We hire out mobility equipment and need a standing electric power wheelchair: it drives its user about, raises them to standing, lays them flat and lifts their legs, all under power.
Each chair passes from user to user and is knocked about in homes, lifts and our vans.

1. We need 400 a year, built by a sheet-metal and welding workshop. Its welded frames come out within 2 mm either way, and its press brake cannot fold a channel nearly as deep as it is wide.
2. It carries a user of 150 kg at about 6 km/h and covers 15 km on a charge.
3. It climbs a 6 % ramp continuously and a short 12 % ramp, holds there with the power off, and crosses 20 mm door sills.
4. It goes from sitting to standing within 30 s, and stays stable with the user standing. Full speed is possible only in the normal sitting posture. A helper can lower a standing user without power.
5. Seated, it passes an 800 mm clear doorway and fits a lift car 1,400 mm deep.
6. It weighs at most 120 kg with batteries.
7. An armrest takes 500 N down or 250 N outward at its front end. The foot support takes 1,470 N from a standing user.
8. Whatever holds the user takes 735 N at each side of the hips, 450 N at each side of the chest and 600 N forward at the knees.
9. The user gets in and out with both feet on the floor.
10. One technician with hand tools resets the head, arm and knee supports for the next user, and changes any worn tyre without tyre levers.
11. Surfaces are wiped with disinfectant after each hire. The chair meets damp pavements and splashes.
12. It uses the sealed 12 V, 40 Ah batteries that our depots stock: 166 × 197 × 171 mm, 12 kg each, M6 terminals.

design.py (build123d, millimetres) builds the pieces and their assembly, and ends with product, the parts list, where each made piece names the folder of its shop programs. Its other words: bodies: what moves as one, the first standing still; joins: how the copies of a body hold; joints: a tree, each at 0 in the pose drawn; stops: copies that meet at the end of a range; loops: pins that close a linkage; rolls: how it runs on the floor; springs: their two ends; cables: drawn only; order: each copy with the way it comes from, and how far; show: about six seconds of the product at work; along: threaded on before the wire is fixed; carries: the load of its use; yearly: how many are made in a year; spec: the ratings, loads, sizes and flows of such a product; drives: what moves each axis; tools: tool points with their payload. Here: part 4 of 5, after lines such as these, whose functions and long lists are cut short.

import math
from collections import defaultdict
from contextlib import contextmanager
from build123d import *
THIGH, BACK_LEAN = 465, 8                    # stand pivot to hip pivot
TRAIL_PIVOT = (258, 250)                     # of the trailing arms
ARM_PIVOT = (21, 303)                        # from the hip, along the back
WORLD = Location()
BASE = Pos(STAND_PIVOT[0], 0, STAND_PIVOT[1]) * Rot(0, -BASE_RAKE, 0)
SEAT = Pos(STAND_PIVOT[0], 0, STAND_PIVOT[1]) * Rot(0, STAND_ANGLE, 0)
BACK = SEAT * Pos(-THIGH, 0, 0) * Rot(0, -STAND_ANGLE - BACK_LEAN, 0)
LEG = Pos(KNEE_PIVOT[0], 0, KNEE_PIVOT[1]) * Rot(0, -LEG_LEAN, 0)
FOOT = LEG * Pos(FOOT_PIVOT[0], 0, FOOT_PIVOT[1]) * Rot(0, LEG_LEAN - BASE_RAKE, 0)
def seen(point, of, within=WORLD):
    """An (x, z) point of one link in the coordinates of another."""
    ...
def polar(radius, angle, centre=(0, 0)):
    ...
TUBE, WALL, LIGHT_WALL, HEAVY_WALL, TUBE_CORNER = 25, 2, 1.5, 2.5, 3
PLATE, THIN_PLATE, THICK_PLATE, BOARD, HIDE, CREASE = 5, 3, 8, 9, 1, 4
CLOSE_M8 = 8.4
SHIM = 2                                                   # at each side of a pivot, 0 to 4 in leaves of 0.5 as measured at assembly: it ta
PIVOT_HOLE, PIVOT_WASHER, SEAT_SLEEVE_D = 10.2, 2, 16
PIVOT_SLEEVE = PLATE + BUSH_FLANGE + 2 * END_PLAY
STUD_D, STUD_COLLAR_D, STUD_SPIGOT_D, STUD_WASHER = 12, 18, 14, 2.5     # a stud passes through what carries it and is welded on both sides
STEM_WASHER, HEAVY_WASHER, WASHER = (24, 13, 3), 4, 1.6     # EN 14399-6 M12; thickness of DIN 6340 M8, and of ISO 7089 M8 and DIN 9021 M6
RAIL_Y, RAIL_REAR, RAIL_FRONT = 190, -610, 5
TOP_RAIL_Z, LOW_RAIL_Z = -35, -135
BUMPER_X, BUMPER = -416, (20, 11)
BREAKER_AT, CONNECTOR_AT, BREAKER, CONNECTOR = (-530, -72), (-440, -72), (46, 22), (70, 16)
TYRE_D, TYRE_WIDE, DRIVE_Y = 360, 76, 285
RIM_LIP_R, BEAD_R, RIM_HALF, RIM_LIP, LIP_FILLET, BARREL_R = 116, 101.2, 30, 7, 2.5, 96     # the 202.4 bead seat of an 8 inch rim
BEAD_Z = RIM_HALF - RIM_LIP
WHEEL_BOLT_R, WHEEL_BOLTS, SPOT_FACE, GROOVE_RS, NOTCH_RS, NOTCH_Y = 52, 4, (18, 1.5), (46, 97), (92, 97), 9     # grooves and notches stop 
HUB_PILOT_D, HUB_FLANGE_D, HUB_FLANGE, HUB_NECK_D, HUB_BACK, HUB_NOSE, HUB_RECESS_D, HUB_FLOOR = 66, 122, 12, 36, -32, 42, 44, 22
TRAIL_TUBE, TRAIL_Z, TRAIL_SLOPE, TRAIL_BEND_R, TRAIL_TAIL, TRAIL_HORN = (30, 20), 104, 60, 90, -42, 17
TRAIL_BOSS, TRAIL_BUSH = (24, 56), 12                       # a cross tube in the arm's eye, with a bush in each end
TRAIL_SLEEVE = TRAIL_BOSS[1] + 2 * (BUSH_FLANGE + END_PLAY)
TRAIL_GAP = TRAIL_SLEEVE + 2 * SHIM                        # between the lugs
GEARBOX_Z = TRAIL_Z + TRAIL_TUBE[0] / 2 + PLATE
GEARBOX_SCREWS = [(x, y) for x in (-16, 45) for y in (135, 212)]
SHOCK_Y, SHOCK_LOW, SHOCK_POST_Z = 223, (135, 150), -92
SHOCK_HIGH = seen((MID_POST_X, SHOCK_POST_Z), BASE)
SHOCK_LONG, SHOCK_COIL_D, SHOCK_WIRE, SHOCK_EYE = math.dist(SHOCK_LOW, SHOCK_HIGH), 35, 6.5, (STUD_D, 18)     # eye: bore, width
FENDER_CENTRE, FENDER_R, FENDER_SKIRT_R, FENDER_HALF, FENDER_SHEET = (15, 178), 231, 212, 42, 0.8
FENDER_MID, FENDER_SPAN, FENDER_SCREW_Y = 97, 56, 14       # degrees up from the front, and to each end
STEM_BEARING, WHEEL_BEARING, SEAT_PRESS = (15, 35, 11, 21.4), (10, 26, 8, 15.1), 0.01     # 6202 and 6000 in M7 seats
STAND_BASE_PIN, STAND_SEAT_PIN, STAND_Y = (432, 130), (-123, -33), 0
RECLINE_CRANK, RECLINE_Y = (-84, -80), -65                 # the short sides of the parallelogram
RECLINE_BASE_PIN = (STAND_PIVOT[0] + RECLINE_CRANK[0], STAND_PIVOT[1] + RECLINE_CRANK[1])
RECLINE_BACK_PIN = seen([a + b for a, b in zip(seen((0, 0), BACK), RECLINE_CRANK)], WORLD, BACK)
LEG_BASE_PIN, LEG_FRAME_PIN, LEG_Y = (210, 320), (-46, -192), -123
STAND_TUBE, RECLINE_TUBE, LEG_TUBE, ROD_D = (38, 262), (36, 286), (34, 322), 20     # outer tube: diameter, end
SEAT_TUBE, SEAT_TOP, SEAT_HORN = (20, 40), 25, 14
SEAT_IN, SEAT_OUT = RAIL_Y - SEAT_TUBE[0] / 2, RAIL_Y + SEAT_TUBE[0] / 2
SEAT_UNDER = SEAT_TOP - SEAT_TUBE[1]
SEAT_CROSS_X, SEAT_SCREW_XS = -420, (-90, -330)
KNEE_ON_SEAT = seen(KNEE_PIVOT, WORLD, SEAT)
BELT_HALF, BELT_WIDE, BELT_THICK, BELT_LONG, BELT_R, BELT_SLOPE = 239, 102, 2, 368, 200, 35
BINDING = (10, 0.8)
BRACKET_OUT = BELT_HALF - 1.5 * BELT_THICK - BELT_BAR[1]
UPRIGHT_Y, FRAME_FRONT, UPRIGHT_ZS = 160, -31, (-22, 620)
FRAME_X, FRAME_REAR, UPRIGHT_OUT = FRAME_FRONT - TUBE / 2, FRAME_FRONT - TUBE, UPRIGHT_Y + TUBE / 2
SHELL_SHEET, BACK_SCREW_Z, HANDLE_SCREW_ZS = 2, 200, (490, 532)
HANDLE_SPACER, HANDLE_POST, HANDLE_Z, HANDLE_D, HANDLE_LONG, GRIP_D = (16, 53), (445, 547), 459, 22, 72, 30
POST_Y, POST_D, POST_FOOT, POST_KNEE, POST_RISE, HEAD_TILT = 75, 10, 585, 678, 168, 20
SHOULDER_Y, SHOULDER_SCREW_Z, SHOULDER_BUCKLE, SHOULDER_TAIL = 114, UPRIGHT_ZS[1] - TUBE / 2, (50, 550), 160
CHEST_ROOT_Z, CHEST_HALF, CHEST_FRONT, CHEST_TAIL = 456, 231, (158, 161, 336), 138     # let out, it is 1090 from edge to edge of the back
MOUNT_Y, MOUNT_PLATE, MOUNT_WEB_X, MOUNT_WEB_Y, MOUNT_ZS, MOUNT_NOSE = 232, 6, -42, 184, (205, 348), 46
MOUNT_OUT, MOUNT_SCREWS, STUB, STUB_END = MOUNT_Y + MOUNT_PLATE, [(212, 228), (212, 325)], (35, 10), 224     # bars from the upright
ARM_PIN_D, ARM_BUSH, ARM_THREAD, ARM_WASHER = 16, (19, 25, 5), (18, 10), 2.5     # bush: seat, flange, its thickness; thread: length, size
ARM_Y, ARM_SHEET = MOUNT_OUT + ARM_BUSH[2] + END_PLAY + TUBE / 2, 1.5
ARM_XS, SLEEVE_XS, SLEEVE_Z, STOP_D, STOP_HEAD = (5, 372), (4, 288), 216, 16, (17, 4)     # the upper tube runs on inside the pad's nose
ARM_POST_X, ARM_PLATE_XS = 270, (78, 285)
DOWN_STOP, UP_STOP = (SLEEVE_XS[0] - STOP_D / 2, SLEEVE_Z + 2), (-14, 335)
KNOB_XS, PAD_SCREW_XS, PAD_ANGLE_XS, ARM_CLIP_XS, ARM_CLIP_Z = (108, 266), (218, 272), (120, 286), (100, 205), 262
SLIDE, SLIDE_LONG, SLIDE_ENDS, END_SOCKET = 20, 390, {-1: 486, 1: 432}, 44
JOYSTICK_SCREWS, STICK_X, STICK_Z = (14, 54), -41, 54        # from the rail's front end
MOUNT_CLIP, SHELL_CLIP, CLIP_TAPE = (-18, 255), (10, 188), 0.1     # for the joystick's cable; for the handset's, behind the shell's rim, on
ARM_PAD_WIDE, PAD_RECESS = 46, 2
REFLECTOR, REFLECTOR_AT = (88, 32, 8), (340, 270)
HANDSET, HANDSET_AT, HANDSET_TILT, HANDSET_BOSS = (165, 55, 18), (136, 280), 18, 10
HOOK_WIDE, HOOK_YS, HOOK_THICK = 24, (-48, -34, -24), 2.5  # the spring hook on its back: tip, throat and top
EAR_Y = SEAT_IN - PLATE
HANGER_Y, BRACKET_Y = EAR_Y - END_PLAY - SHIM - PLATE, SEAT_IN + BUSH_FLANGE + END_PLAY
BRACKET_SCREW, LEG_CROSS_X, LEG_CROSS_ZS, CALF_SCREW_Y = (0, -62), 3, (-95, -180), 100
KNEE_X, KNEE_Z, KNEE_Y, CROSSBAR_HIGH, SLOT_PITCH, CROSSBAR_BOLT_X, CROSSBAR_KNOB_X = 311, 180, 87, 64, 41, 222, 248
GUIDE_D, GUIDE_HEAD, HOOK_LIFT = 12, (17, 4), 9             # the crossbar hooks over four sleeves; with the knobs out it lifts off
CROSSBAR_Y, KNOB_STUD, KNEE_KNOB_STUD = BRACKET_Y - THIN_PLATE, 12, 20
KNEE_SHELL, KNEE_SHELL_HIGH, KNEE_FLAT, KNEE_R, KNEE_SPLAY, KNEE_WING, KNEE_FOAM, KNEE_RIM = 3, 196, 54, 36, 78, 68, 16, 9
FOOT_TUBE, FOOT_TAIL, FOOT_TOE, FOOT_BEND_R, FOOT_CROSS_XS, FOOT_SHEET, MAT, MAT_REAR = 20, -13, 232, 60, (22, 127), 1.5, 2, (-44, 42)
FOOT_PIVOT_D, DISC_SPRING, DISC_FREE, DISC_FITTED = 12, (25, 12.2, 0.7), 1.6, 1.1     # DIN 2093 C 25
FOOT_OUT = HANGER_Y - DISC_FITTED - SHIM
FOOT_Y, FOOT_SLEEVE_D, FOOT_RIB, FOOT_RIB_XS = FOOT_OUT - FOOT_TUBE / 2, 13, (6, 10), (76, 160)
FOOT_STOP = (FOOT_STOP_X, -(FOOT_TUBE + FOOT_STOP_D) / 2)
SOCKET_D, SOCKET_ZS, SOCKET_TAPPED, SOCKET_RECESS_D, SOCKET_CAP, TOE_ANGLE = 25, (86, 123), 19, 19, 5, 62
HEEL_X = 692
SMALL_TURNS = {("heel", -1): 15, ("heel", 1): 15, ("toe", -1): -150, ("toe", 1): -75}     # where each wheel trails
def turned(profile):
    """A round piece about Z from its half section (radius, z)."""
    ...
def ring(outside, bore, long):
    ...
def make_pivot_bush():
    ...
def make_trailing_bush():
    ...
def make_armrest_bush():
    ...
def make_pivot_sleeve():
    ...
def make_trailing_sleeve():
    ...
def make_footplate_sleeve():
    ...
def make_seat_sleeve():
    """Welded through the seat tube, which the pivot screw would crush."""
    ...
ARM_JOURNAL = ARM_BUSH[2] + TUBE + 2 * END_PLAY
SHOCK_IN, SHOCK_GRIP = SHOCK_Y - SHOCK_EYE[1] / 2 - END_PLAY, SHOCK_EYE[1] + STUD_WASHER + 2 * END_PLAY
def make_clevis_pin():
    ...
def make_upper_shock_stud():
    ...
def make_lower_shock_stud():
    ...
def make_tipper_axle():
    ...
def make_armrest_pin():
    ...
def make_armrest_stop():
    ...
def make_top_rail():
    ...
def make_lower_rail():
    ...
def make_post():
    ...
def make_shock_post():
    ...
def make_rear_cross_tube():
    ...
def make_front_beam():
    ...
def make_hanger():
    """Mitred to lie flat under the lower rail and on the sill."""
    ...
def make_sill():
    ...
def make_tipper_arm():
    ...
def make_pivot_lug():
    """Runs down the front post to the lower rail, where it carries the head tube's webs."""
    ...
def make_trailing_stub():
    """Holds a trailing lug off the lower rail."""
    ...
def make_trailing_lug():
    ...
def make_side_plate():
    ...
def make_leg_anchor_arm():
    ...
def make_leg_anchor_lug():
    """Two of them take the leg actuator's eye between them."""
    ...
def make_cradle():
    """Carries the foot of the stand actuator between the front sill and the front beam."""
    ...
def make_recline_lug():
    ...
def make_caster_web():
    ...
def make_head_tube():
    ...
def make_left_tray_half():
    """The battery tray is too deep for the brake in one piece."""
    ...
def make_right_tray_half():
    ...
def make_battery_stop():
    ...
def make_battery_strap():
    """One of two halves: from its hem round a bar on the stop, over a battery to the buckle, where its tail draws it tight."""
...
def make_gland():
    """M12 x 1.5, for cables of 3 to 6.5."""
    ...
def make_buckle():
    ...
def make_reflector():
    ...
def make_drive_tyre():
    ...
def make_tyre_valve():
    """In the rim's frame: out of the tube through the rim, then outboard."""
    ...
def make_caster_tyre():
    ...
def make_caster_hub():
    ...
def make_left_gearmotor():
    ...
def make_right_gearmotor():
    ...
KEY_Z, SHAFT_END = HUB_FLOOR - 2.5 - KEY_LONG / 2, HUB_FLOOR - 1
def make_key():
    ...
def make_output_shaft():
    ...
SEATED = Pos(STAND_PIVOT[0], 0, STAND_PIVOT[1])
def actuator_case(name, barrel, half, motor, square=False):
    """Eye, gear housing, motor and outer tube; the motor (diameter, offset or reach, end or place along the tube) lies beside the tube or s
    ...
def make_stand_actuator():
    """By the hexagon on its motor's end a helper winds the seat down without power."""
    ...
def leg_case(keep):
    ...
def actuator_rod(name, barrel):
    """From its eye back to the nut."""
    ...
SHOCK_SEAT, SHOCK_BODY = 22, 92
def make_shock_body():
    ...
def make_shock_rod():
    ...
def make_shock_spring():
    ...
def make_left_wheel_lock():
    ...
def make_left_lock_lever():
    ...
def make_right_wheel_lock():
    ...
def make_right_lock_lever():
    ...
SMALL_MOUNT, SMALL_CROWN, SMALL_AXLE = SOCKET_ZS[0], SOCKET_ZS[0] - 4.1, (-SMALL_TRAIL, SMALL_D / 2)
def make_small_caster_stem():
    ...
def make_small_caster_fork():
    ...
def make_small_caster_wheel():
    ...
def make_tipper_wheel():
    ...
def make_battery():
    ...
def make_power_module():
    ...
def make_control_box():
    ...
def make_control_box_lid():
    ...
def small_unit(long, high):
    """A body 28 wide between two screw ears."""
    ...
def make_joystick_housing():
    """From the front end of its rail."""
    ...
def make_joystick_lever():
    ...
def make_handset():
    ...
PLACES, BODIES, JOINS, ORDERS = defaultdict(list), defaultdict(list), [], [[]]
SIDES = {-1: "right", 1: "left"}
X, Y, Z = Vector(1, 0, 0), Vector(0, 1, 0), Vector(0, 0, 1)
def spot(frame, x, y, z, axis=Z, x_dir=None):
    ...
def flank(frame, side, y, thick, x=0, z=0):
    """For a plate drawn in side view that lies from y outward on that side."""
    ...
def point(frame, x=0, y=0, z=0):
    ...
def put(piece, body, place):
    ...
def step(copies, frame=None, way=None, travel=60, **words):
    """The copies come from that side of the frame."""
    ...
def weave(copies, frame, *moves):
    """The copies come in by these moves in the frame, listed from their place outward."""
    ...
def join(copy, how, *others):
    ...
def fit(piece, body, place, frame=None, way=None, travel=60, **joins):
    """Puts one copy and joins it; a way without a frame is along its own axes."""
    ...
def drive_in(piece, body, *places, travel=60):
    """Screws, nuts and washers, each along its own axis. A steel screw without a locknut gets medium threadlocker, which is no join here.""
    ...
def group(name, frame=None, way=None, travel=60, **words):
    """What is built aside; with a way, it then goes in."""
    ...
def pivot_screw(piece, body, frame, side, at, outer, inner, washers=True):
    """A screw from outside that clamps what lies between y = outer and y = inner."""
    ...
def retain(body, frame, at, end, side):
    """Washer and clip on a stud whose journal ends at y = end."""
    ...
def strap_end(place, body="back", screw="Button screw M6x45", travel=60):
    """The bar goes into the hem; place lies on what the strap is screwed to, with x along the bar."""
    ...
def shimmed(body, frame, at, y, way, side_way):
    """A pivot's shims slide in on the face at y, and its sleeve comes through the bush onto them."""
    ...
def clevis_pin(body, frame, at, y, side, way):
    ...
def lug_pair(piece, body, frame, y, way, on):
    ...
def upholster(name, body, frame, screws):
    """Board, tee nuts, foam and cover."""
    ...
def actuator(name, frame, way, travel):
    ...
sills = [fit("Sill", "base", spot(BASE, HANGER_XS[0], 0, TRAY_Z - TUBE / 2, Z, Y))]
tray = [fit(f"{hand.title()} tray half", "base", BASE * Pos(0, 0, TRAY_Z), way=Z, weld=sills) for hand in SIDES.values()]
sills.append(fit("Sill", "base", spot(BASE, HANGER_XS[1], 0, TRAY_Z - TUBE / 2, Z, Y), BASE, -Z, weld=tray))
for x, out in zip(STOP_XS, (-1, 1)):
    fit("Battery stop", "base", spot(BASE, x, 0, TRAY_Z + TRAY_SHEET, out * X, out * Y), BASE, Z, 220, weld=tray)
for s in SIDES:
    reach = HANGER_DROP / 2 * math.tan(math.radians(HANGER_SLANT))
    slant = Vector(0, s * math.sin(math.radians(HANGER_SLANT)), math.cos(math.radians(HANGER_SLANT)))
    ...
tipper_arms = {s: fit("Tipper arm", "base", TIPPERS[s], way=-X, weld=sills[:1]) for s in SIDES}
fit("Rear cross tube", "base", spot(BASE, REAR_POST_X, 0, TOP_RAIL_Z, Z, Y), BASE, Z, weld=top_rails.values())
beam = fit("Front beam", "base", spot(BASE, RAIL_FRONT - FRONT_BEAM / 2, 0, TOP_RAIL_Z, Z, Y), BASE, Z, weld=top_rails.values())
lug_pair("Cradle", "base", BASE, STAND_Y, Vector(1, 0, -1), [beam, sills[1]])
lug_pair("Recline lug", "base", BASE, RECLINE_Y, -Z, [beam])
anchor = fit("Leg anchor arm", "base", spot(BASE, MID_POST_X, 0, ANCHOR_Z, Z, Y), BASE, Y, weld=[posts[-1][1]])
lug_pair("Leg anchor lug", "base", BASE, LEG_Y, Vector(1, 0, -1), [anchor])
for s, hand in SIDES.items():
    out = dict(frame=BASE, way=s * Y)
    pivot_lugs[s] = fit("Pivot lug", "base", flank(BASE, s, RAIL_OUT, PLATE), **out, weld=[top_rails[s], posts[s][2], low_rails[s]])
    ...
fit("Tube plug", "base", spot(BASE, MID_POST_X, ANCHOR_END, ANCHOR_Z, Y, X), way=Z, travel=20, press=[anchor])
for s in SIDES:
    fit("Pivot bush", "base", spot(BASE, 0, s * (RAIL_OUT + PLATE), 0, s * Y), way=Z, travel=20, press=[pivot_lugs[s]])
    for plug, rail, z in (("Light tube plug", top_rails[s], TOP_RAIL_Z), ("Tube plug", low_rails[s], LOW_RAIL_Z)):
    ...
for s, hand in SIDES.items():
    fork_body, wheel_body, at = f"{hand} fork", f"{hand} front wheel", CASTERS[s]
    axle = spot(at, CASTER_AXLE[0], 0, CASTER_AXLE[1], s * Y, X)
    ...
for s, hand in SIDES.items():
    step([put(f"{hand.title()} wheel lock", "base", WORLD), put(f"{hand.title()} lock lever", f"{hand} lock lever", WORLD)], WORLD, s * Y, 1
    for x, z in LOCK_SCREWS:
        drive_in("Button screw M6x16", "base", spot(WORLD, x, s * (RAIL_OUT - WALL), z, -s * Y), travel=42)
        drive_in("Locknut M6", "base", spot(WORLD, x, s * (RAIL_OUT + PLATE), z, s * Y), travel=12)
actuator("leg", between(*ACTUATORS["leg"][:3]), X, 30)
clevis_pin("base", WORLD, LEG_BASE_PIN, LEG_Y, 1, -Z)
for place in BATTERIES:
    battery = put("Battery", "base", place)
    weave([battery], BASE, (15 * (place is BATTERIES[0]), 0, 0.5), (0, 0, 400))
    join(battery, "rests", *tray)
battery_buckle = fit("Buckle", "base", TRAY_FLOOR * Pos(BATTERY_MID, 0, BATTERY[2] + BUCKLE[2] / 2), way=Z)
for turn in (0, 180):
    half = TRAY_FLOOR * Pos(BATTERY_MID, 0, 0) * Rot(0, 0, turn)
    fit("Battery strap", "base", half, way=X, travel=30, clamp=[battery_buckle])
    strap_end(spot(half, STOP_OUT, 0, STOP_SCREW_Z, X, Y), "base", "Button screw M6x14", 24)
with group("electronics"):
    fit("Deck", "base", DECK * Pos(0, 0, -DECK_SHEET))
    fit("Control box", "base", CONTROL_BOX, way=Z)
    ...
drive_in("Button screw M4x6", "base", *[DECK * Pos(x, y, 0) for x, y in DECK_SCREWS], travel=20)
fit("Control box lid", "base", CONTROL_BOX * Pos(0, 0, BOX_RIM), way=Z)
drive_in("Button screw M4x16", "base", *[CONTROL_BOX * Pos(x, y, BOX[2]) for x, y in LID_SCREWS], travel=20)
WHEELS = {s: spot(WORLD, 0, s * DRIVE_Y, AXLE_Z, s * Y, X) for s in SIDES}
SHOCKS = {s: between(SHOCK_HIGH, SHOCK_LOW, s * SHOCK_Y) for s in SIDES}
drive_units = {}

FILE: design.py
for s, hand in SIDES.items():
    arm_body, wheel_body, wheel = f"{hand} trailing arm", f"{hand} drive wheel", WHEELS[s]
    with group(arm_body, WORLD, -Z, 200):
        arm = fit("Trailing arm", arm_body, Pos(0, s * RAIL_Y, 0))
        pivot = spot(WORLD, TRAIL_PIVOT[0], s * RAIL_Y, TRAIL_PIVOT[1], s * Y)
        boss = fit("Trailing boss", arm_body, pivot * Pos(0, 0, -TRAIL_BOSS[1] / 2), way=Z, weld=[arm])
        fit("Tail cap", arm_body, spot(WORLD, TRAIL_TAIL, s * RAIL_Y, TRAIL_Z, -X, Y), way=Z, weld=[arm])
        fit("Motor plate", arm_body, spot(WORLD, 0, 0, GEARBOX_Z - PLATE * (s > 0), s * Z, X), WORLD, Z, weld=[arm])
        lug = fit("Shock lug", arm_body, flank(WORLD, s, SEAT_OUT, THICK_PLATE), WORLD, s * Y, weld=[arm])
        fit("Lower shock stud", arm_body, spot(WORLD, SHOCK_LOW[0], s * SHOCK_IN, SHOCK_LOW[1], -s * Y), WORLD, s * Y, weld=[lug])
        for way in (Z, -Z):
            fit("Trailing bush", arm_body, spot(pivot, *(way * TRAIL_BOSS[1] / 2), way), way=Z, travel=20, press=[boss])
        drive_in("Trailing sleeve", "base", pivot * Pos(0, 0, -TRAIL_SLEEVE / 2), travel=70)
        drive_units[s] = [put(f"{hand.title()} gearmotor", arm_body, WORLD), put("Output shaft", wheel_body, wheel)]
        step(drive_units[s], WORLD, Z)
        drive_in("Screw M8x16", arm_body, *[spot(WORLD, x, s * y, GEARBOX_Z - PLATE, -Z) for x, y in GEARBOX_SCREWS])
    for way in (Z, -Z):
        fit("Shim pack M10", "base", spot(pivot, *(way * TRAIL_SLEEVE / 2), way), WORLD, X, 30)
    pivot_screw("Screw M10x100", "base", WORLD, s, TRAIL_PIVOT, RAIL_Y + TRAIL_GAP / 2 + PLATE, RAIL_Y - TRAIL_GAP / 2 - PLATE)
    step([put("Shock body", f"{hand} shock", SHOCKS[s]), put("Shock rod", f"{hand} shock rod", SHOCKS[s] * Pos(SHOCK_LONG, 0, 0)), put("Shock spring", f"{hand} shock", spot(SHOCKS[s], SHOCK_SEAT, 0, 0, X))], WORLD, s * Y, 120)
    retain("base", WORLD, SHOCK_HIGH, SHOCK_IN + SHOCK_GRIP, s)
    retain(arm_body, WORLD, SHOCK_LOW, SHOCK_IN + SHOCK_GRIP, s)
    fender = spot(WORLD, FENDER_CENTRE[0], s * DRIVE_Y, FENDER_CENTRE[1]) * Rot(0, 90 - FENDER_MID, 0) * Rot(0, 0, 90 + s * 90)
    fit("Fender", "base", fender, way=Z, travel=100)
    for angle, y in FENDER_HOLES:
        radial = fender * Rot(0, -angle, 0) * Pos(0, y, 0)
        drive_in("Screw M6x10", "base", spot(radial, 0, 0, STAY_R - THIN_PLATE, -Z), travel=30)
        drive_in("Dome nut", "base", radial * Pos(0, 0, FENDER_R), travel=20)
    fit("Key", wheel_body, wheel * Pos(0, 0, KEY_Z), way=X, travel=20)
    fit("Hub", wheel_body, wheel, way=Z)
    drive_in("Heavy washer M8", wheel_body, wheel * Pos(0, 0, HUB_FLOOR))
    drive_in("Screw M8x20", wheel_body, wheel * Pos(0, 0, HUB_FLOOR + HEAVY_WASHER))
    with group(wheel_body, wheel, Z, 120):
        rim = fit("Rim", wheel_body, wheel)
        valve = put("Tyre valve", wheel_body, wheel)
        weave([valve], wheel, (10, 0, 0), (0, 0, 60))
        join(valve, "press", rim)
        fit("Drive tyre", wheel_body, wheel, way=-Z, travel=80, press=[rim])     # its air presses the beads on their seat
        fit("Rim flange", wheel_body, wheel * Pos(0, 0, -BEAD_Z - THICK_PLATE), way=-Z)
        drive_in("Button screw M6x20", wheel_body, *[spot(wheel, x, y, -BEAD_Z - THICK_PLATE, -Z) for x, y in FLANGE_SCREWS])
    drive_in("Screw M8x20", wheel_body, *[wheel * Pos(*polar(WHEEL_BOLT_R, 360 / WHEEL_BOLTS * k), RIM_HALF - SPOT_FACE[1]) for k in range(WHEEL_BOLTS)])


# ---- seat
SEAT_PAD = SEAT * Pos(0, 0, SEAT_TOP)
SEAT_FOOT_X = seen((BUMPER_X, TOP_RAIL_Z + TUBE / 2 + BUMPER[1]), BASE, SEATED)[0]
SIDE_CLIP_X = -404                                         # both leads pass the seat's foot above it, outside the seat tube
SEAT_CLIPS = [(STAND_SEAT_PIN[0], -164, SEAT_UNDER), (-250, -SEAT_IN, 0), (STAND_SEAT_PIN[0], 150, SEAT_UNDER), (-295, -SEAT_IN, 16), (SIDE_CLIP_X, -SEAT_OUT, 13), (SIDE_CLIP_X, -SEAT_OUT, -3)]
seat_tubes, ears, seat_feet = {}, {}, {}
with group("seat", WORLD, Z, 200):
    lift_beam = fit("Lift beam", "seat", spot(SEAT, STAND_SEAT_PIN[0], 0, SEAT_MID, Z, Y))
    for s in SIDES:
        seat_tubes[s] = fit("Seat tube", "seat", SEAT * Pos(0, s * RAIL_Y, SEAT_MID), way=s * Y, weld=[lift_beam])
    fit("Seat cross tube", "seat", spot(SEAT, SEAT_CROSS_X, 0, SEAT_TOP - TUBE / 2, Z, Y), SEAT, Z, weld=seat_tubes.values())
    lug_pair("Lift lug", "seat", SEAT, STAND_Y, -Z, [lift_beam])
    for s, hand in SIDES.items():
        for x in (0, -THIGH):
            fit("Seat sleeve", "seat", spot(SEAT, x, s * SEAT_IN, 0, s * Y), way=Z, weld=[seat_tubes[s]])
        ears[s] = fit("Knee ear", "seat", flank(SEAT, s, EAR_Y, PLATE), SEAT, -s * Y, weld=[seat_tubes[s]])
        seat_feet[s] = fit("Seat foot", "seat", spot(SEAT, SEAT_FOOT_X, s * RAIL_Y, SEAT_UNDER - TUBE / 2, Z, Y), SEAT, -Z, weld=[seat_tubes[s]])
        fit(f"{hand.title()} belt bracket", "seat", SEAT, way=-Z, weld=[seat_tubes[s]])
    for s in SIDES:
        fit("Pivot bush", "seat", spot(SEAT, KNEE_ON_SEAT[0], s * SEAT_IN, KNEE_ON_SEAT[1], s * Y), way=Z, press=[ears[s]])
        for x, way in ((-THIGH - SEAT_HORN, -X), (SEAT_HORN, X)):
            fit("Seat tube plug", "seat", spot(SEAT, x, s * RAIL_Y, SEAT_MID, way, Y), way=Z, travel=20, press=[seat_tubes[s]])
        for y, way in ((SEAT_IN, -s), (SEAT_OUT, s)):
            fit("Tube plug", "seat", spot(SEAT, SEAT_FOOT_X, s * y, SEAT_UNDER - TUBE / 2, way * Y, X), way=Z, travel=20, press=[seat_feet[s]])
    for (x, y, z), way in zip(SEAT_CLIPS, (-Z, Y, -Z, Y, -Y, -Y)):
        fit("Cable clip", "seat", spot(SEAT, x, y, z, way, X), way=Z, travel=20, glue=[lift_beam if way.Z else seat_tubes[-1]])
for s in SIDES:
    shimmed("seat", SEAT, (0, 0), s * SEAT_OUT, s, -X)
    pivot_screw("Screw M10x55", "seat", SEAT, s, (0, 0), SEAT_OUT + SHIM + PIVOT_SLEEVE, EAR_Y)
actuator("stand", WORLD, -X, 60)
clevis_pin("base", WORLD, STAND_BASE_PIN, STAND_Y, 1, -Z)
clevis_pin("seat", SEAT, STAND_SEAT_PIN, STAND_Y, 1, -Z)

# ---- back
BACK_PAD = spot(BACK, FRAME_FRONT, 0, 0, X, Z)
uprights, hip_plates = {}, {}
with group("back", WORLD, Z, 200):
    low_tube = fit("Back lower tube", "back", spot(BACK, FRAME_X, 0, LOW_CROSS_Z, X, Y))
    for s in SIDES:
        uprights[s] = fit("Upright", "back", BACK_PAD * Pos(0, s * UPRIGHT_Y, -TUBE / 2), way=s * Y, weld=[low_tube])
    uprights = {s: uprights[-s] for s in SIDES}
    top_tube = fit("Back top tube", "back", spot(BACK, FRAME_X, 0, SHOULDER_SCREW_Z, X, Y), BACK, Z, weld=uprights.values())
    lug_pair("Recline crank", "back", BACK, RECLINE_Y, Vector(-1, 0, -1), [low_tube])
    for s in SIDES:
        hip_plates[s] = fit("Hip plate", "back", flank(BACK, s, UPRIGHT_OUT, PLATE), BACK, s * Y, weld=[uprights[s]])
        for _, z in MOUNT_SCREWS:
            fit("Armrest stub", "back", spot(BACK, MOUNT_WEB_X - STUB[1] * (s > 0), 0, z, s * X, s * Y), BACK, s * Y, weld=[uprights[s]])
        fit("Headrest socket", "back", BACK * Pos(FRAME_X, s * POST_Y, UPRIGHT_ZS[1]), way=Z, weld=[top_tube])
    for s in SIDES:
        fit("Pivot bush", "back", spot(BACK, 0, s * UPRIGHT_OUT, 0, -s * Y), way=Z, press=[hip_plates[s]])
for s in SIDES:
    shimmed("seat", SEAT, (-THIGH, 0), s * SEAT_IN, -s, Z)
    pivot_screw("Screw M10x50", "seat", SEAT, s, (-THIGH, 0), SEAT_OUT, SEAT_IN - SHIM - PIVOT_SLEEVE)
actuator("recline", WORLD, Vector(-1, 0, 0.3), 400)
clevis_pin("base", WORLD, RECLINE_BASE_PIN, RECLINE_Y, -1, -Z)
clevis_pin("back", BACK, RECLINE_BACK_PIN, RECLINE_Y, -1, -X)

# ---- leg frame, knee brackets, footplate
CALF_PAD = spot(LEG, CALF_X, 0, 0, X, Z)
CARRIER = {"heel": "leg frame", "toe": "footplate"}
leg_hangers, small_casters, sockets = {}, {}, {}
with group("leg frame", WORLD, X, 200):
    cross_tubes = [fit("Leg cross tube", "leg frame", spot(LEG, LEG_CROSS_X, 0, LEG_CROSS_ZS[0], X, Y))]
    for s in SIDES:
        leg_hangers[s] = fit("Leg hanger", "leg frame", flank(LEG, s, HANGER_Y, PLATE), LEG, s * Y, weld=cross_tubes)
    cross_tubes.append(fit("Leg cross tube", "leg frame", spot(LEG, LEG_CROSS_X, 0, LEG_CROSS_ZS[1], X, Y), LEG, X, weld=leg_hangers.values()))
    lug_pair("Leg lug", "leg frame", LEG, LEG_Y, Vector(-1, 0, -1), cross_tubes[1:])
    for s in SIDES:
        small_casters["heel", s] = HEEL_X, s * (HANGER_Y + PLATE + SOCKET_D / 2)
        sockets["heel", s] = fit("Caster socket", "leg frame", Pos(*small_casters["heel", s], SOCKET_ZS[0]), way=s * Y, weld=[leg_hangers[s]])
    with group("footplate", FOOT, X, 300):
        foot_frame = fit("Foot frame", "footplate", FOOT)
        foot_tubes = [fit("Foot cross tube", "footplate", spot(FOOT, x, 0, 0, Z, Y), FOOT, Z, weld=[foot_frame]) for x in FOOT_CROSS_XS]
        for s in SIDES:
            fit("Foot sleeve", "footplate", spot(FOOT, 0, s * (FOOT_OUT - FOOT_TUBE), 0, s * Y), way=Z, weld=[foot_frame])
            fit("Foot rib", "footplate", FOOT * Pos(0, s * (FOOT_OUT - TUBE_CORNER - FOOT_RIB[0] / 2), -FOOT_TUBE / 2 - FOOT_RIB[1]), way=-Z, weld=[foot_frame])
            x, y = polar(FOOT_BEND_R + FOOT_TUBE / 2 + SOCKET_D / 2 + 0.25, TOE_ANGLE, (FOOT_TOE - FOOT_BEND_R, FOOT_Y - FOOT_BEND_R))
            small_casters["toe", s] = seen((x, 0), FOOT)[0], s * y
            sockets["toe", s] = fit("Caster socket", "footplate", Pos(*small_casters["toe", s], SOCKET_ZS[0]), way=s * Y, weld=[foot_frame])
        footplate = fit("Footplate", "footplate", FOOT * Pos(0, 0, FOOT_TUBE / 2), way=Z, weld=[foot_frame, *foot_tubes])
        fit("Foot mat", "footplate", FOOT * Pos(0, 0, FOOT_TUBE / 2 + FOOT_SHEET), way=Z, glue=[footplate])
        for s in SIDES:
            fit("Foot tube plug", "footplate", spot(FOOT, FOOT_TAIL, s * FOOT_Y, 0, -X, Y), way=Z, press=[foot_frame])
    for s in SIDES:
        pivot = spot(FOOT, 0, s * FOOT_OUT, 0, s * Y)
        fit("Shim pack M8", "footplate", pivot, FOOT, -Z, 40)
        fit("Disc spring", "footplate", pivot * Pos(0, 0, SHIM), FOOT, -Z, 40)
        for piece, y in (("Footplate sleeve", 0), ("Washer M8", DISC_FITTED + PLATE), ("Screw M8x40", DISC_FITTED + PLATE + WASHER)):
            drive_in(piece, "footplate", pivot * Pos(0, 0, SHIM + y))
        drive_in("Locknut M8", "footplate", spot(pivot, 0, 0, -FOOT_TUBE, -Z))
        drive_in("Footplate stop", "leg frame", spot(FOOT, FOOT_STOP[0], s * HANGER_Y, FOOT_STOP[1], -s * Y))
        drive_in("Screw M8x20", "leg frame", spot(FOOT, FOOT_STOP[0], s * (HANGER_Y + PLATE), FOOT_STOP[1], s * Y))
    for (end, s), at in small_casters.items():
        place, name, body = Pos(*at, 0) * Rot(0, 0, SMALL_TURNS[end, s] + 180), f"{SIDES[s]} {end}", CARRIER[end]
        small_casters[end, s] = place
        fit("Socket cap", body, Pos(*at, SOCKET_ZS[1]), way=Z, travel=20, press=[sockets[end, s]])
        step([put("Small caster stem", body, place), put("Small caster fork", f"{name} fork", place), put("Small caster wheel", f"{name} wheel", spot(place, SMALL_AXLE[0], 0, SMALL_AXLE[1], Y))], WORLD, -Z)
for s in SIDES:
    for piece, y in (("Shim pack M10", 0), ("Knee spacer", SHIM)):
        drive_in(piece, "leg frame", spot(LEG, BRACKET_SCREW[0], s * (HANGER_Y + PLATE + y), BRACKET_SCREW[1], s * Y))
    shimmed("leg frame", LEG, (0, 0), s * (HANGER_Y + PLATE), s, X)
    fit("Knee bracket", "leg frame", flank(LEG, s, BRACKET_Y, THICK_PLATE), LEG, s * Y, 10)
    for at in ((0, 0), BRACKET_SCREW):
        pivot_screw("Screw M10x40", "leg frame", LEG, s, at, BRACKET_Y + THICK_PLATE, HANGER_Y, washers=False)
clevis_pin("leg frame", LEG, LEG_FRAME_PIN, LEG_Y, 1, -X)

# ---- cushions and armrest mounts
with group("calf pad", LEG, X, 300):
    upholster("Calf", "leg frame", CALF_PAD, CALF_SCREWS)
drive_in("Button screw M6x12", "leg frame", *[spot(CALF_PAD, x, y, -LIGHT_WALL, -Z) for x, y in CALF_SCREWS], travel=40)
with group("seat cushion", SEAT, Z, 30):
    upholster("Seat", "seat", SEAT_PAD, SEAT_SCREWS)
drive_in("Button screw M6x50", "seat", *[spot(SEAT, x, y, SEAT_UNDER, -Z) for x, y in SEAT_SCREWS])
fit("Hip flap", "back", BACK_PAD, way=Vector(1, 0, 0.05), travel=140, glue=[*uprights.values(), low_tube])
stops = {}
for s, hand in SIDES.items():
    with group(f"{hand} armrest mount", BACK, X):
        mount = fit(f"{hand.title()} armrest mount", "back", BACK)
        pins = [spot(BACK, x, s * (MOUNT_OUT), z, -s * Y) for x, z in (ARM_PIVOT, DOWN_STOP, UP_STOP)]
        stops[s] = [fit(piece, "back", place, way=-Z, weld=[mount]) for piece, place in zip(("Armrest pin", "Armrest stop", "Armrest stop"), pins)][1:]
        if s < 0:
            fit("Cable clip", "back", spot(BACK, MOUNT_CLIP[0], -MOUNT_OUT, MOUNT_CLIP[1], -Y, Z), way=Z, glue=[mount])
    drive_in("Screw M6x16", "back", *[spot(BACK, MOUNT_WEB_X - STUB[1], s * y, z, -X) for y, z in MOUNT_SCREWS])
with group("back cushion", BACK, X, 200):
    upholster("Back", "back", BACK_PAD, BACK_SCREWS + SHOULDER_SCREWS)
back_shell = fit("Back shell", "back", BACK_PAD, way=-Z)
fit("Cable clip", "back", spot(BACK, FRAME_FRONT, -SHELL_HALF, SHELL_CLIP[1], -Y, X) * Rot(0, -SHELL_DRAFT, 0) * Pos(-SHELL_CLIP[0], 0, CLIP_TAPE), way=Z, glue=[back_shell])

# ---- harness
lower_straps = {}
for s in SIDES:
    line = BACK * Pos(0, s * SHOULDER_Y, 0)
    upper = fit("Shoulder strap", "back", line, way=Z, travel=300)
    strap_end(spot(line, BEHIND, 0, SHOULDER_SCREW_Z, -X, s * Y))
    buckle = fit("Buckle", "back", line * HANG * Pos(0, 0, FOLD / 2), way=X, travel=30, clamp=[upper])
    lower_straps[s] = fit("Lower strap", "back", line, line * HANG, X, 30, clamp=[buckle])
chest_buckle = fit("Buckle", "back", spot(BACK, CHEST_FRONT[0] + FOLD / 2, 0, CHEST_FRONT[2], X, Y), way=Z)
for s, hand in SIDES.items():
    fit(f"{hand.title()} chest strap", "back", BACK, way=s * Y, travel=260, sew=[lower_straps[s]], clamp=[chest_buckle])
    strap_end(spot(BACK, BEHIND, s * UPRIGHT_Y, CHEST_ROOT_Z, -X, Z))

# ---- handles, headrest, armrests, hip belt
for s in SIDES:
    for piece, x in (("Wide washer M6", BEHIND), ("Button screw M6x40", BEHIND - WASHER)):
        drive_in(piece, "back", spot(BACK, x, s * UPRIGHT_Y, BACK_SCREW_Z, -X))
    drive_in("Handle spacer", "back", *[spot(BACK, FRAME_REAR, s * UPRIGHT_Y, z, -X) for z in HANDLE_SCREW_ZS])
    post_x = FRAME_REAR - HANDLE_SPACER[1] - TUBE / 2
    with group(f"{SIDES[s]} handle", BACK, -X):
        post = fit("Handle post", "back", spot(BACK, post_x, s * UPRIGHT_Y, 0, X, Z))
        handle = fit("Handle tube", "back", spot(BACK, post_x - TUBE / 2, s * UPRIGHT_Y, HANDLE_Z, -X), way=Z, weld=[post])
        fit("Grip", "back", spot(BACK, post_x - TUBE / 2 - 4, s * UPRIGHT_Y, HANDLE_Z, -X), way=Z, travel=80, press=[handle])
        for z, way in zip(HANDLE_POST, (-Z, Z)):
            fit("Light tube plug", "back", spot(BACK, post_x, s * UPRIGHT_Y, z, way, X), way=Z, press=[post])
    drive_in("Cap screw M6x90", "back", *[spot(BACK, post_x + TUBE / 2 - LIGHT_WALL, s * UPRIGHT_Y, z, -X) for z in HANDLE_SCREW_ZS], travel=120)
with group("headrest", BACK, Z, 120):
    head = spot(HEAD, 0, 0, 0, X, Z)
    rod, head_foam = put("Headrest rod", "back", BACK * Pos(FRAME_X, 0, POST_KNEE)), put("Headrest foam", "back", head)
    step([rod])
    step([head_foam], BACK, Z, 250)                        # it is foamed round the rod in the mould
    join(head_foam, "overmould", rod)
    head_band = put("Headrest band", "back", head)
    step([head_band], in_place="wound")
    join(head_band, "glue", head_foam)
    for piece, way in (("Headrest face", Z), ("Headrest back", -Z)):
        fit(piece, "back", head, way=way, travel=80, glue=[head_foam], sew=[head_band])
drive_in("Star knob", "back", *[spot(BACK, FRAME_X - POST_D / 2 - KNOB_STUD, s * POST_Y, SOCKET_SCREW_Z, -X) for s in SIDES])

arm_tubes, sleeves = {}, {}
for s, hand in SIDES.items():
    body, line = f"{hand} armrest", BACK * Pos(0, s * ARM_Y, 0)
    raised = {"at": point(line, ARM_PIVOT[0], 0, ARM_PIVOT[1]), "axis": [0, -1, 0], "angle": 5}     # it goes on past its stop's head, and is let down
    with group(body, BACK, s * Y, turn=raised):
        arm_plate = fit("Armrest plate" if s > 0 else "Handset plate", body, flank(BACK, s, ARM_OUT, ARM_SHEET))
        arm_tubes[s] = fit("Armrest tube", body, line * Pos(0, 0, ARM_PIVOT[1]), way=-s * Y, weld=[arm_plate])
        sleeves[s] = fit("Rail sleeve", body, line * Pos(0, 0, SLEEVE_Z), way=-s * Y, weld=[arm_plate])
        fit("Armrest post", body, spot(line, ARM_POST_X, 0, 0, -X, Z), BACK, -s * Y, weld=[arm_tubes[s], sleeves[s], arm_plate])
        for x in KNOB_XS:
            fit("Weld nut", body, spot(line, x, 0, SLEEVE_Z - TUBE / 2, -Z), way=Z, weld=[sleeves[s]])
        fit("Grab loop", body, line * Pos(0, 0, SLEEVE_Z - TUBE / 2), way=-Z, weld=[sleeves[s]])
        fit("Armrest bush", body, spot(line, ARM_PIVOT[0], -s * TUBE / 2, ARM_PIVOT[1], -s * Y), way=Z, press=[arm_tubes[s]])
        fit("Tube plug", body, spot(line, ARM_XS[0], 0, ARM_PIVOT[1], -X, Y), way=Z, travel=20, press=[arm_tubes[s]])
        with group(f"{hand} armrest pad", BACK, X, 300):
            angle = fit("Pad angle", body, spot(line, sum(PAD_ANGLE_XS) / 2, -s * (TUBE / 2 + PAD_ANGLE_WALL), ARM_TOP + PAD_ANGLE_WALL, -Z, -s * X))
            pad = fit("Armrest pad", body, spot(line, 0, 0, 0, -Y, X), BACK, Z, glue=[angle])
        for x in PAD_SCREW_XS:
            drive_in("Button screw M6x35", body, spot(line, x, -s * (TUBE / 2 + PAD_ANGLE_WALL), PAD_SCREW_Z, -s * Y))
            drive_in("Locknut M6", body, spot(line, x, s * (TUBE / 2 + ARM_SHEET), PAD_SCREW_Z, s * Y))
        for way in (1, -1):
            fit("Reflector", body, spot(line, REFLECTOR_AT[0], way * (ARM_PAD_WIDE / 2 - PAD_RECESS), REFLECTOR_AT[1], way * Y, X), way=Z, glue=[pad])
        with group(f"{hand} rail", BACK, X, SLIDE_LONG):
            end = line * Pos(SLIDE_ENDS[s], 0, SLIDE_Z)
            rail = fit("Slide rail", body, end)
            socket = fit("End socket", body, spot(end, TUBE / 2, 0, 0, -s * Y if s < 0 else -X, Z), end, X, weld=[rail])
            boss = PLACES["End socket"][-1] * spot(WORLD, 0, 0, -TUBE / 2, -Z)
            fit("Weld nut", body, boss, way=Z, weld=[socket])
            drive_in("Star knob", body, boss * Pos(0, 0, HEXAGON[6][2]))
        drive_in("Star knob", body, *[spot(line, x, 0, SLIDE_Z - SLIDE / 2 - KNOB_STUD, -Z) for x in KNOB_XS])
        if s < 0:
            JOYSTICK, HANDSET_PLACE = end * Pos(0, 0, SLIDE / 2), spot(BACK, HANDSET_AT[0], -ARM_OUT - ARM_SHEET - HANDSET_BOSS, HANDSET_AT[1], -Y, X) * Rot(0, 0, HANDSET_TILT)
            step([put("Joystick housing", body, JOYSTICK), put("Joystick lever", "joystick", JOYSTICK * Pos(STICK_X, 0, STICK_Z))], BACK, Vector(0, -1, 0.01), 100)
            drive_in("Button screw M5x12", body, *[spot(end, -x, 0, SLIDE / 2 - LIGHT_WALL, -Z) for x in JOYSTICK_SCREWS])
            for x in ARM_CLIP_XS:
                fit("Cable clip", body, spot(BACK, x, -ARM_OUT, ARM_CLIP_Z, Y, X), way=Z, glue=[arm_plate])
            handset = put("Handset", body, HANDSET_PLACE)
            weave([handset], HANDSET_PLACE, (0, HOOK_YS[1] - HOOK_YS[0] + 1, 0), (0, 0, 40))
            join(handset, "clamp", arm_plate)
    for piece, y in (("Wide washer M10", 0), ("Locknut M10", ARM_WASHER)):
        drive_in(piece, "back", spot(BACK, ARM_PIVOT[0], s * (MOUNT_OUT + ARM_JOURNAL + y), ARM_PIVOT[1], s * Y))
for s, tape, way in ((1, "Loop tape", X), (-1, "Hook tape", -X)):
    with group(f"{SIDES[s]} hip belt", BELT, X, 400):
        belt = fit(f"{SIDES[s].title()} hip belt", "seat", BELT)
        fit(tape, "seat", BELT, way=way, travel=20, sew=[belt])
        for edge in (Z, -Z):
            fit(f"{SIDES[s].title()} belt binding", "seat", BELT * Pos(edge * (BELT_WIDE - BINDING[0]) / 2), way=edge, travel=20, sew=[belt])
        fit("Belt bar", "seat", spot(BELT, BELT_BAR_X, s * (BRACKET_OUT + BELT_THICK), 0, s * Y, Z), way=X, travel=110)
    drive_in("Button screw M6x12", "seat", *[spot(SEAT, x, s * (BRACKET_OUT - PLATE), z, -s * Y) for x, z in BELT_SCREWS], travel=14)

# ---- knee support
for s in SIDES:
    fit("Clamp plate", "leg frame", flank(LEG, s, CROSSBAR_Y, THIN_PLATE, z=KNEE_Z), LEG, -s * Y)
    for z in SLOT_ZS:
        for piece, y in (("Heavy washer M8", 0), ("Screw M8x25", HEAVY_WASHER)):
            drive_in(piece, "leg frame", spot(LEG, CROSSBAR_BOLT_X, s * (BRACKET_Y + THICK_PLATE + y), z, s * Y))
        drive_in("Guide sleeve", "leg frame", spot(LEG, CROSSBAR_BOLT_X, s * CROSSBAR_Y, z, -s * Y))
weave([put("Knee crossbar", "leg frame", LEG * Pos(0, 0, KNEE_Z))], LEG, (0, 0, HOOK_LIFT), (120, 0, 0))
drive_in("Knee knob", "leg frame", *[spot(LEG, CROSSBAR_KNOB_X, s * (BRACKET_Y + THICK_PLATE), z, s * Y) for s in SIDES for z in SLOT_ZS])
for s, hand in SIDES.items():
    cup = LEG * Pos(KNEE_X, s * KNEE_Y, KNEE_Z)
    with group(f"{hand} knee cup"):
        shell = fit("Knee shell", "leg frame", cup)
        pad_plate = fit("Knee pad plate", "leg frame", spot(cup, -KNEE_SHELL - PAD_PLATE[2], 0, 0, X, Y), cup, -X, 120)
        drive_in("Button screw M5x6", "leg frame", *[spot(cup, 0, y, z, X) for y, z in KNEE_HOLES[4:]])
        fit("Knee pad", "leg frame", cup, way=-X, travel=120, glue=[pad_plate, shell])
    weave([f"@{hand} knee cup"], LEG, (-4, 0, 0), (0, 0, -140), (200, 0, -40))
    drive_in("Screw M5x12", "leg frame", *[spot(cup, PLATE, y, z, X) for y, z in KNEE_HOLES[:4]])


def copies(piece, shape):
    return [place * shape for place in PLACES[piece]]


if __name__ == "__main__":
    assembly = Compound(children=[
        *copies("Sill", make_sill()),  # Sill
        *copies("Right tray half", make_right_tray_half()),  # Right tray half
        *copies("Left tray half", make_left_tray_half()),  # Left tray half
        *copies("Battery stop", make_battery_stop()),  # Battery stop
        *copies("Hanger", make_hanger()),  # Hanger
        *copies("Lower rail", make_lower_rail()),  # Lower rail

        *copies("Post", make_post()),  # Post
        *copies("Shock post", make_shock_post()),  # Shock post
        *copies("Top rail", make_top_rail()),  # Top rail
        *copies("Tipper arm", make_tipper_arm()),  # Tipper arm
        *copies("Rear cross tube", make_rear_cross_tube()),  # Rear cross tube
        *copies("Front beam", make_front_beam()),  # Front beam
        *copies("Cradle", make_cradle()),  # Cradle
        *copies("Recline lug", make_recline_lug()),  # Recline lug
        *copies("Leg anchor arm", make_leg_anchor_arm()),  # Leg anchor arm
        *copies("Leg anchor lug", make_leg_anchor_lug()),  # Leg anchor lug
        *copies("Pivot lug", make_pivot_lug()),  # Pivot lug
        *copies("Trailing stub", make_trailing_stub()),  # Trailing stub
        *copies("Trailing lug", make_trailing_lug()),  # Trailing lug
        *copies("Tipper axle", make_tipper_axle()),  # Tipper axle
        *copies("Side plate", make_side_plate()),  # Side plate
        *copies("Upper shock stud", make_upper_shock_stud()),  # Upper shock stud
        *copies("Front stay", make_front_stay()),  # Front stay
        *copies("Right rear stay", make_right_rear_stay()),  # Right rear stay
        *copies("Caster web", make_caster_web()),  # Caster web
        *copies("Head tube", make_head_tube()),  # Head tube
        *copies("Left rear stay", make_left_rear_stay()),  # Left rear stay
        *copies("Pivot bush", make_pivot_bush()),  # Pivot bush
        *copies("Light tube plug", tube_plug(TUBE, TUBE, LIGHT_WALL)),  # Light tube plug
        *copies("Tube plug", tube_plug(TUBE, TUBE, WALL)),  # Tube plug
        *copies("Bumper", turned([(0, 0), (BUMPER[0] / 2, 0), (0.42 * BUMPER[0], -BUMPER[1]), (0, -BUMPER[1])])),  # Bumper
        *copies("Cable clip", make_cable_clip()),  # Cable clip
        *copies("Clinch nut", make_clinch_nut()),  # Clinch nut
        *copies("Tipper wheel", make_tipper_wheel()),  # Tipper wheel
        *copies("Washer M12", ring(24, 13, STUD_WASHER)),  # Washer M12
        *copies("Washer M10", ring(20, 10.5, PIVOT_WASHER)),  # Washer M10
        *copies("Locknut M10", nut(10)),  # Locknut M10
        *copies("Stem bearing inner ring", bearing_inner(*STEM_BEARING)),  # Stem bearing inner ring
        *copies("Stem bearing outer ring", bearing_outer(*STEM_BEARING)),  # Stem bearing outer ring
        *copies("Fork", make_fork()),  # Fork
        *copies("Caster guard", make_caster_guard()),  # Caster guard
        *copies("Stem", make_stem()),  # Stem
        *copies("Stem collar", make_stem_collar()),  # Stem collar
        *copies("Caster hub", make_caster_hub()),  # Caster hub
        *copies("Caster tyre", make_caster_tyre()),  # Caster tyre
        *copies("Wheel bearing inner ring", bearing_inner(*WHEEL_BEARING)),  # Wheel bearing inner ring
        *copies("Wheel bearing outer ring", bearing_outer(*WHEEL_BEARING)),  # Wheel bearing outer ring
        *copies("Hub spacer", make_hub_spacer()),  # Hub spacer
        *copies("Axle spacer", make_axle_spacer()),  # Axle spacer
        *copies("Screw M10x110", hex_screw(10, 110)),  # Screw M10x110
        *copies("Stem spacer", make_stem_spacer()),  # Stem spacer
        *copies("Hardened washer M12", ring(*STEM_WASHER)),  # Hardened washer M12
        *copies("Locknut M12", nut(12)),  # Locknut M12
        *copies("Head tube cap", make_head_tube_cap()),  # Head tube cap
        *copies("Right wheel lock", make_right_wheel_lock()),  # Right wheel lock
        *copies("Right lock lever", make_right_lock_lever()),  # Right lock lever
        *copies("Button screw M6x16", button_screw(6, 16)),  # Button screw M6x16
        *copies("Locknut M6", nut(6)),  # Locknut M6
        *copies("Left wheel lock", make_left_wheel_lock()),  # Left wheel lock
        *copies("Left lock lever", make_left_lock_lever()),  # Left lock lever
        *copies("Leg actuator", leg_case(Keep.BOTTOM)),  # Leg actuator
        *copies("Leg rod", actuator_rod("leg", LEG_TUBE)),  # Leg rod
        *copies("Leg barrel", leg_case(Keep.TOP)),  # Leg barrel
        *copies("E-clip", make_e_clip()),  # E-clip
        *copies("Battery", make_battery()),  # Battery
        *copies("Battery strap", make_battery_strap()),  # Battery strap
        *copies("Button screw M6x14", button_screw(6, 14)),  # Button screw M6x14
        *copies("Deck", make_deck()),  # Deck
        *copies("Control box", make_control_box()),  # Control box
        *copies("Cable gland", make_gland()),  # Cable gland
        *copies("Posture board", make_posture_board()),  # Posture board
        *copies("Screw M3x6", round_screw(3, 6, 5.6, 2.4, 2)),  # Screw M3x6
        *copies("Control box lid", make_control_box_lid()),  # Control box lid
        *copies("Button screw M4x16", button_screw(4, 16)),  # Button screw M4x16
        *copies("Power module", make_power_module()),  # Power module
        *copies("Breaker", small_unit(*BREAKER)),  # Breaker
        *copies("Supply connector", small_unit(*CONNECTOR)),  # Supply connector
        *copies("Tapping screw 4.2x9.5", round_screw(4.2, 9.5, 8, 3.4, 2.5)),  # Tapping screw 4.2x9.5
        *copies("Button screw M4x6", button_screw(4, 6)),  # Button screw M4x6
        *copies("Trailing arm", make_trailing_arm()),  # Trailing arm
        *copies("Tail cap", make_tail_cap()),  # Tail cap
        *copies("Motor plate", make_motor_plate()),  # Motor plate
        *copies("Shock lug", make_shock_lug()),  # Shock lug
        *copies("Lower shock stud", make_lower_shock_stud()),  # Lower shock stud
        *copies("Right gearmotor", make_right_gearmotor()),  # Right gearmotor
        *copies("Output shaft", make_output_shaft()),  # Output shaft
        *copies("Screw M8x16", hex_screw(8, 16)),  # Screw M8x16
        *copies("Trailing boss", make_trailing_boss()),  # Trailing boss
        *copies("Trailing bush", make_trailing_bush()),  # Trailing bush
        *copies("Trailing sleeve", make_trailing_sleeve()),  # Trailing sleeve
        *copies("Shim pack M10", ring(20, PIVOT_HOLE, SHIM)),  # Shim pack M10
        *copies("Screw M10x100", hex_screw(10, 100)),  # Screw M10x100
        *copies("Shock body", make_shock_body()),  # Shock body
        *copies("Shock rod", make_shock_rod()),  # Shock rod
        *copies("Shock spring", make_shock_spring()),  # Shock spring
        *copies("Fender", make_fender()),  # Fender
        *copies("Screw M6x10", hex_screw(6, 10)),  # Screw M6x10
        *copies("Dome nut", nut(6, "dome")),  # Dome nut
        *copies("Key", make_key()),  # Key
        *copies("Hub", make_hub()),  # Hub
        *copies("Heavy washer M8", ring(23, CLOSE_M8, HEAVY_WASHER)),  # Heavy washer M8
        *copies("Screw M8x20", hex_screw(8, 20)),  # Screw M8x20
        *copies("Rim", make_rim()),  # Rim
        *copies("Rim flange", make_rim_flange()),  # Rim flange
        *copies("Tyre valve", make_tyre_valve()),  # Tyre valve
        *copies("Drive tyre", make_drive_tyre()),  # Drive tyre
        *copies("Left gearmotor", make_left_gearmotor()),  # Left gearmotor
        *copies("Lift beam", make_lift_beam()),  # Lift beam
        *copies("Seat tube", make_seat_tube()),  # Seat tube
        *copies("Seat cross tube", make_seat_cross_tube()),  # Seat cross tube
        *copies("Lift lug", make_lift_lug()),  # Lift lug
        *copies("Knee ear", make_knee_ear()),  # Knee ear
        *copies("Seat foot", make_seat_foot()),  # Seat foot
        *copies("Right belt bracket", make_right_belt_bracket()),  # Right belt bracket
        *copies("Left belt bracket", make_left_belt_bracket()),  # Left belt bracket
        *copies("Seat tube plug", tube_plug(*SEAT_TUBE, WALL)),  # Seat tube plug
        *copies("Seat sleeve", make_seat_sleeve()),  # Seat sleeve
        *copies("Pivot sleeve", make_pivot_sleeve()),  # Pivot sleeve
        *copies("Screw M10x55", hex_screw(10, 55)),  # Screw M10x55
        *copies("Screw M10x50", hex_screw(10, 50)),  # Screw M10x50
        *copies("Stand actuator", make_stand_actuator()),  # Stand actuator
        *copies("Stand rod", actuator_rod("stand", STAND_TUBE)),  # Stand rod
        *copies("Clevis pin", make_clevis_pin()),  # Clevis pin
        *copies("Back lower tube", make_back_lower_tube()),  # Back lower tube
        *copies("Upright", make_upright()),  # Upright
        *copies("Back top tube", make_back_top_tube()),  # Back top tube
        *copies("Recline crank", make_recline_crank()),  # Recline crank
        *copies("Hip plate", make_hip_plate()),  # Hip plate
        *copies("Armrest stub", make_armrest_stub()),  # Armrest stub
        *copies("Headrest socket", make_headrest_socket()),  # Headrest socket
        *copies("Recline actuator", actuator_case("recline", RECLINE_TUBE, 29, (56, 150, 59), square=True)),  # Recline actuator
        *copies("Recline rod", actuator_rod("recline", RECLINE_TUBE)),  # Recline rod
        *copies("Leg cross tube", make_leg_cross_tube()),  # Leg cross tube
        *copies("Leg hanger", make_leg_hanger()),  # Leg hanger
        *copies("Leg lug", make_leg_lug()),  # Leg lug
        *copies("Foot rib", make_foot_rib()),  # Foot rib
        *copies("Caster socket", make_caster_socket()),  # Caster socket
        *copies("Foot frame", make_foot_frame()),  # Foot frame
        *copies("Foot cross tube", make_foot_cross_tube()),  # Foot cross tube
        *copies("Foot sleeve", make_foot_sleeve()),  # Foot sleeve
        *copies("Footplate", make_footplate()),  # Footplate
        *copies("Foot mat", make_foot_mat()),  # Foot mat
        *copies("Foot tube plug", tube_plug(FOOT_TUBE, FOOT_TUBE, LIGHT_WALL)),  # Foot tube plug
        *copies("Shim pack M8", ring(16, 8.2, SHIM)),  # Shim pack M8
        *copies("Disc spring", make_disc_spring()),  # Disc spring
        *copies("Footplate sleeve", make_footplate_sleeve()),  # Footplate sleeve
        *copies("Screw M8x40", hex_screw(8, 40)),  # Screw M8x40
        *copies("Locknut M8", nut(8)),  # Locknut M8
        *copies("Footplate stop", make_footplate_stop()),  # Footplate stop
        *copies("Socket cap", make_socket_cap()),  # Socket cap
        *copies("Small caster stem", make_small_caster_stem()),  # Small caster stem
        *copies("Small caster fork", make_small_caster_fork()),  # Small caster fork
        *copies("Small caster wheel", make_small_caster_wheel()),  # Small caster wheel
        *copies("Knee spacer", make_knee_spacer()),  # Knee spacer
        *copies("Knee bracket", make_knee_bracket()),  # Knee bracket
        *copies("Screw M10x40", hex_screw(10, 40)),  # Screw M10x40
        *copies("Calf board", make_calf_board()),  # Calf board
        *copies("Tee nut", make_tee_nut()),  # Tee nut
        *copies("Calf foam", make_calf_foam()),  # Calf foam
        *copies("Calf cover", make_calf_cover()),  # Calf cover
        *copies("Button screw M6x12", button_screw(6, 12)),  # Button screw M6x12
        *copies("Seat board", make_seat_board()),  # Seat board
        *copies("Seat foam", make_seat_foam()),  # Seat foam
        *copies("Seat cover", make_seat_cover()),  # Seat cover
        *copies("Button screw M6x50", button_screw(6, 50)),  # Button screw M6x50
        *copies("Hip flap", make_hip_flap()),  # Hip flap
        *copies("Right armrest mount", make_right_armrest_mount()),  # Right armrest mount
        *copies("Armrest pin", make_armrest_pin()),  # Armrest pin
        *copies("Armrest stop", make_armrest_stop()),  # Armrest stop
        *copies("Screw M6x16", hex_screw(6, 16)),  # Screw M6x16
        *copies("Left armrest mount", make_left_armrest_mount()),  # Left armrest mount
        *copies("Back board", make_back_board()),  # Back board
        *copies("Back foam", make_back_foam()),  # Back foam
        *copies("Back cover", make_back_cover()),  # Back cover
        *copies("Back shell", make_back_shell()),  # Back shell
        *copies("Wide washer M6", ring(18, 6.4, WASHER)),  # Wide washer M6
        *copies("Button screw M6x40", button_screw(6, 40)),  # Button screw M6x40
        *copies("Handle spacer", make_handle_spacer()),  # Handle spacer
        *copies("Handle post", make_handle_post()),  # Handle post
        *copies("Handle tube", make_handle_tube()),  # Handle tube
        *copies("Grip", make_grip()),  # Grip
        *copies("Cap screw M6x90", round_screw(6, 90, 10, 6, 5, 0.6)),  # Cap screw M6x90
        *copies("Right chest strap", make_right_chest_strap()),  # Right chest strap
        *copies("Left chest strap", make_left_chest_strap()),  # Left chest strap
        *copies("Lower strap", make_lower_strap()),  # Lower strap
        *copies("Strap bar", make_strap_bar()),  # Strap bar
        *copies("Buckle", make_buckle()),  # Buckle
        *copies("Button screw M6x45", button_screw(6, 45)),  # Button screw M6x45
        *copies("Shoulder strap", make_shoulder_strap()),  # Shoulder strap
        *copies("Headrest rod", make_headrest_rod()),  # Headrest rod
        *copies("Headrest foam", make_headrest_foam()),  # Headrest foam
        *copies("Headrest band", make_headrest_band()),  # Headrest band
        *copies("Headrest face", make_headrest_face()),  # Headrest face
        *copies("Headrest back", make_headrest_back()),  # Headrest back
        *copies("Star knob", star_knob(KNOB_STUD)),  # Star knob
        *copies("Armrest plate", make_armrest_plate()),  # Armrest plate
        *copies("Handset plate", make_handset_plate()),  # Handset plate
        *copies("Armrest tube", make_armrest_tube()),  # Armrest tube
        *copies("Rail sleeve", make_rail_sleeve()),  # Rail sleeve
        *copies("Armrest post", make_armrest_post()),  # Armrest post
        *copies("Weld nut", nut(6, "plain")),  # Weld nut
        *copies("Grab loop", make_grab_loop()),  # Grab loop
        *copies("Armrest bush", make_armrest_bush()),  # Armrest bush
        *copies("Pad angle", make_pad_angle()),  # Pad angle
        *copies("Armrest pad", make_armrest_pad()),  # Armrest pad
        *copies("Button screw M6x35", button_screw(6, 35)),  # Button screw M6x35
        *copies("Reflector", make_reflector()),  # Reflector
        *copies("Slide rail", make_slide_rail()),  # Slide rail
        *copies("End socket", make_end_socket()),  # End socket
        *copies("Joystick housing", make_joystick_housing()),  # Joystick housing
        *copies("Joystick lever", make_joystick_lever()),  # Joystick lever
        *copies("Button screw M5x12", button_screw(5, 12)),  # Button screw M5x12
        *copies("Handset", make_handset()),  # Handset
        *copies("Wide washer M10", ring(30, 10.5, ARM_WASHER)),  # Wide washer M10
        *copies("Left hip belt", make_left_hip_belt()),  # Left hip belt
        *copies("Right hip belt", make_right_hip_belt()),  # Right hip belt
        *copies("Loop tape", belt_tape(0)),  # Loop tape
        *copies("Hook tape", belt_tape(1)),  # Hook tape
        *copies("Left belt binding", belt_binding(1)),  # Left belt binding
        *copies("Right belt binding", belt_binding(-1)),  # Right belt binding
        *copies("Belt bar", make_belt_bar()),  # Belt bar
        *copies("Button screw M6x20", button_screw(6, 20)),  # Button screw M6x20
        *copies("Clamp plate", make_clamp_plate()),  # Clamp plate
        *copies("Knee knob", star_knob(KNEE_KNOB_STUD)),  # Knee knob
        *copies("Guide sleeve", make_guide_sleeve()),  # Guide sleeve
        *copies("Screw M8x25", hex_screw(8, 25)),  # Screw M8x25
        *copies("Washer M8", ring(16, CLOSE_M8, WASHER)),  # Washer M8
        *copies("Knee crossbar", make_knee_crossbar()),  # Knee crossbar
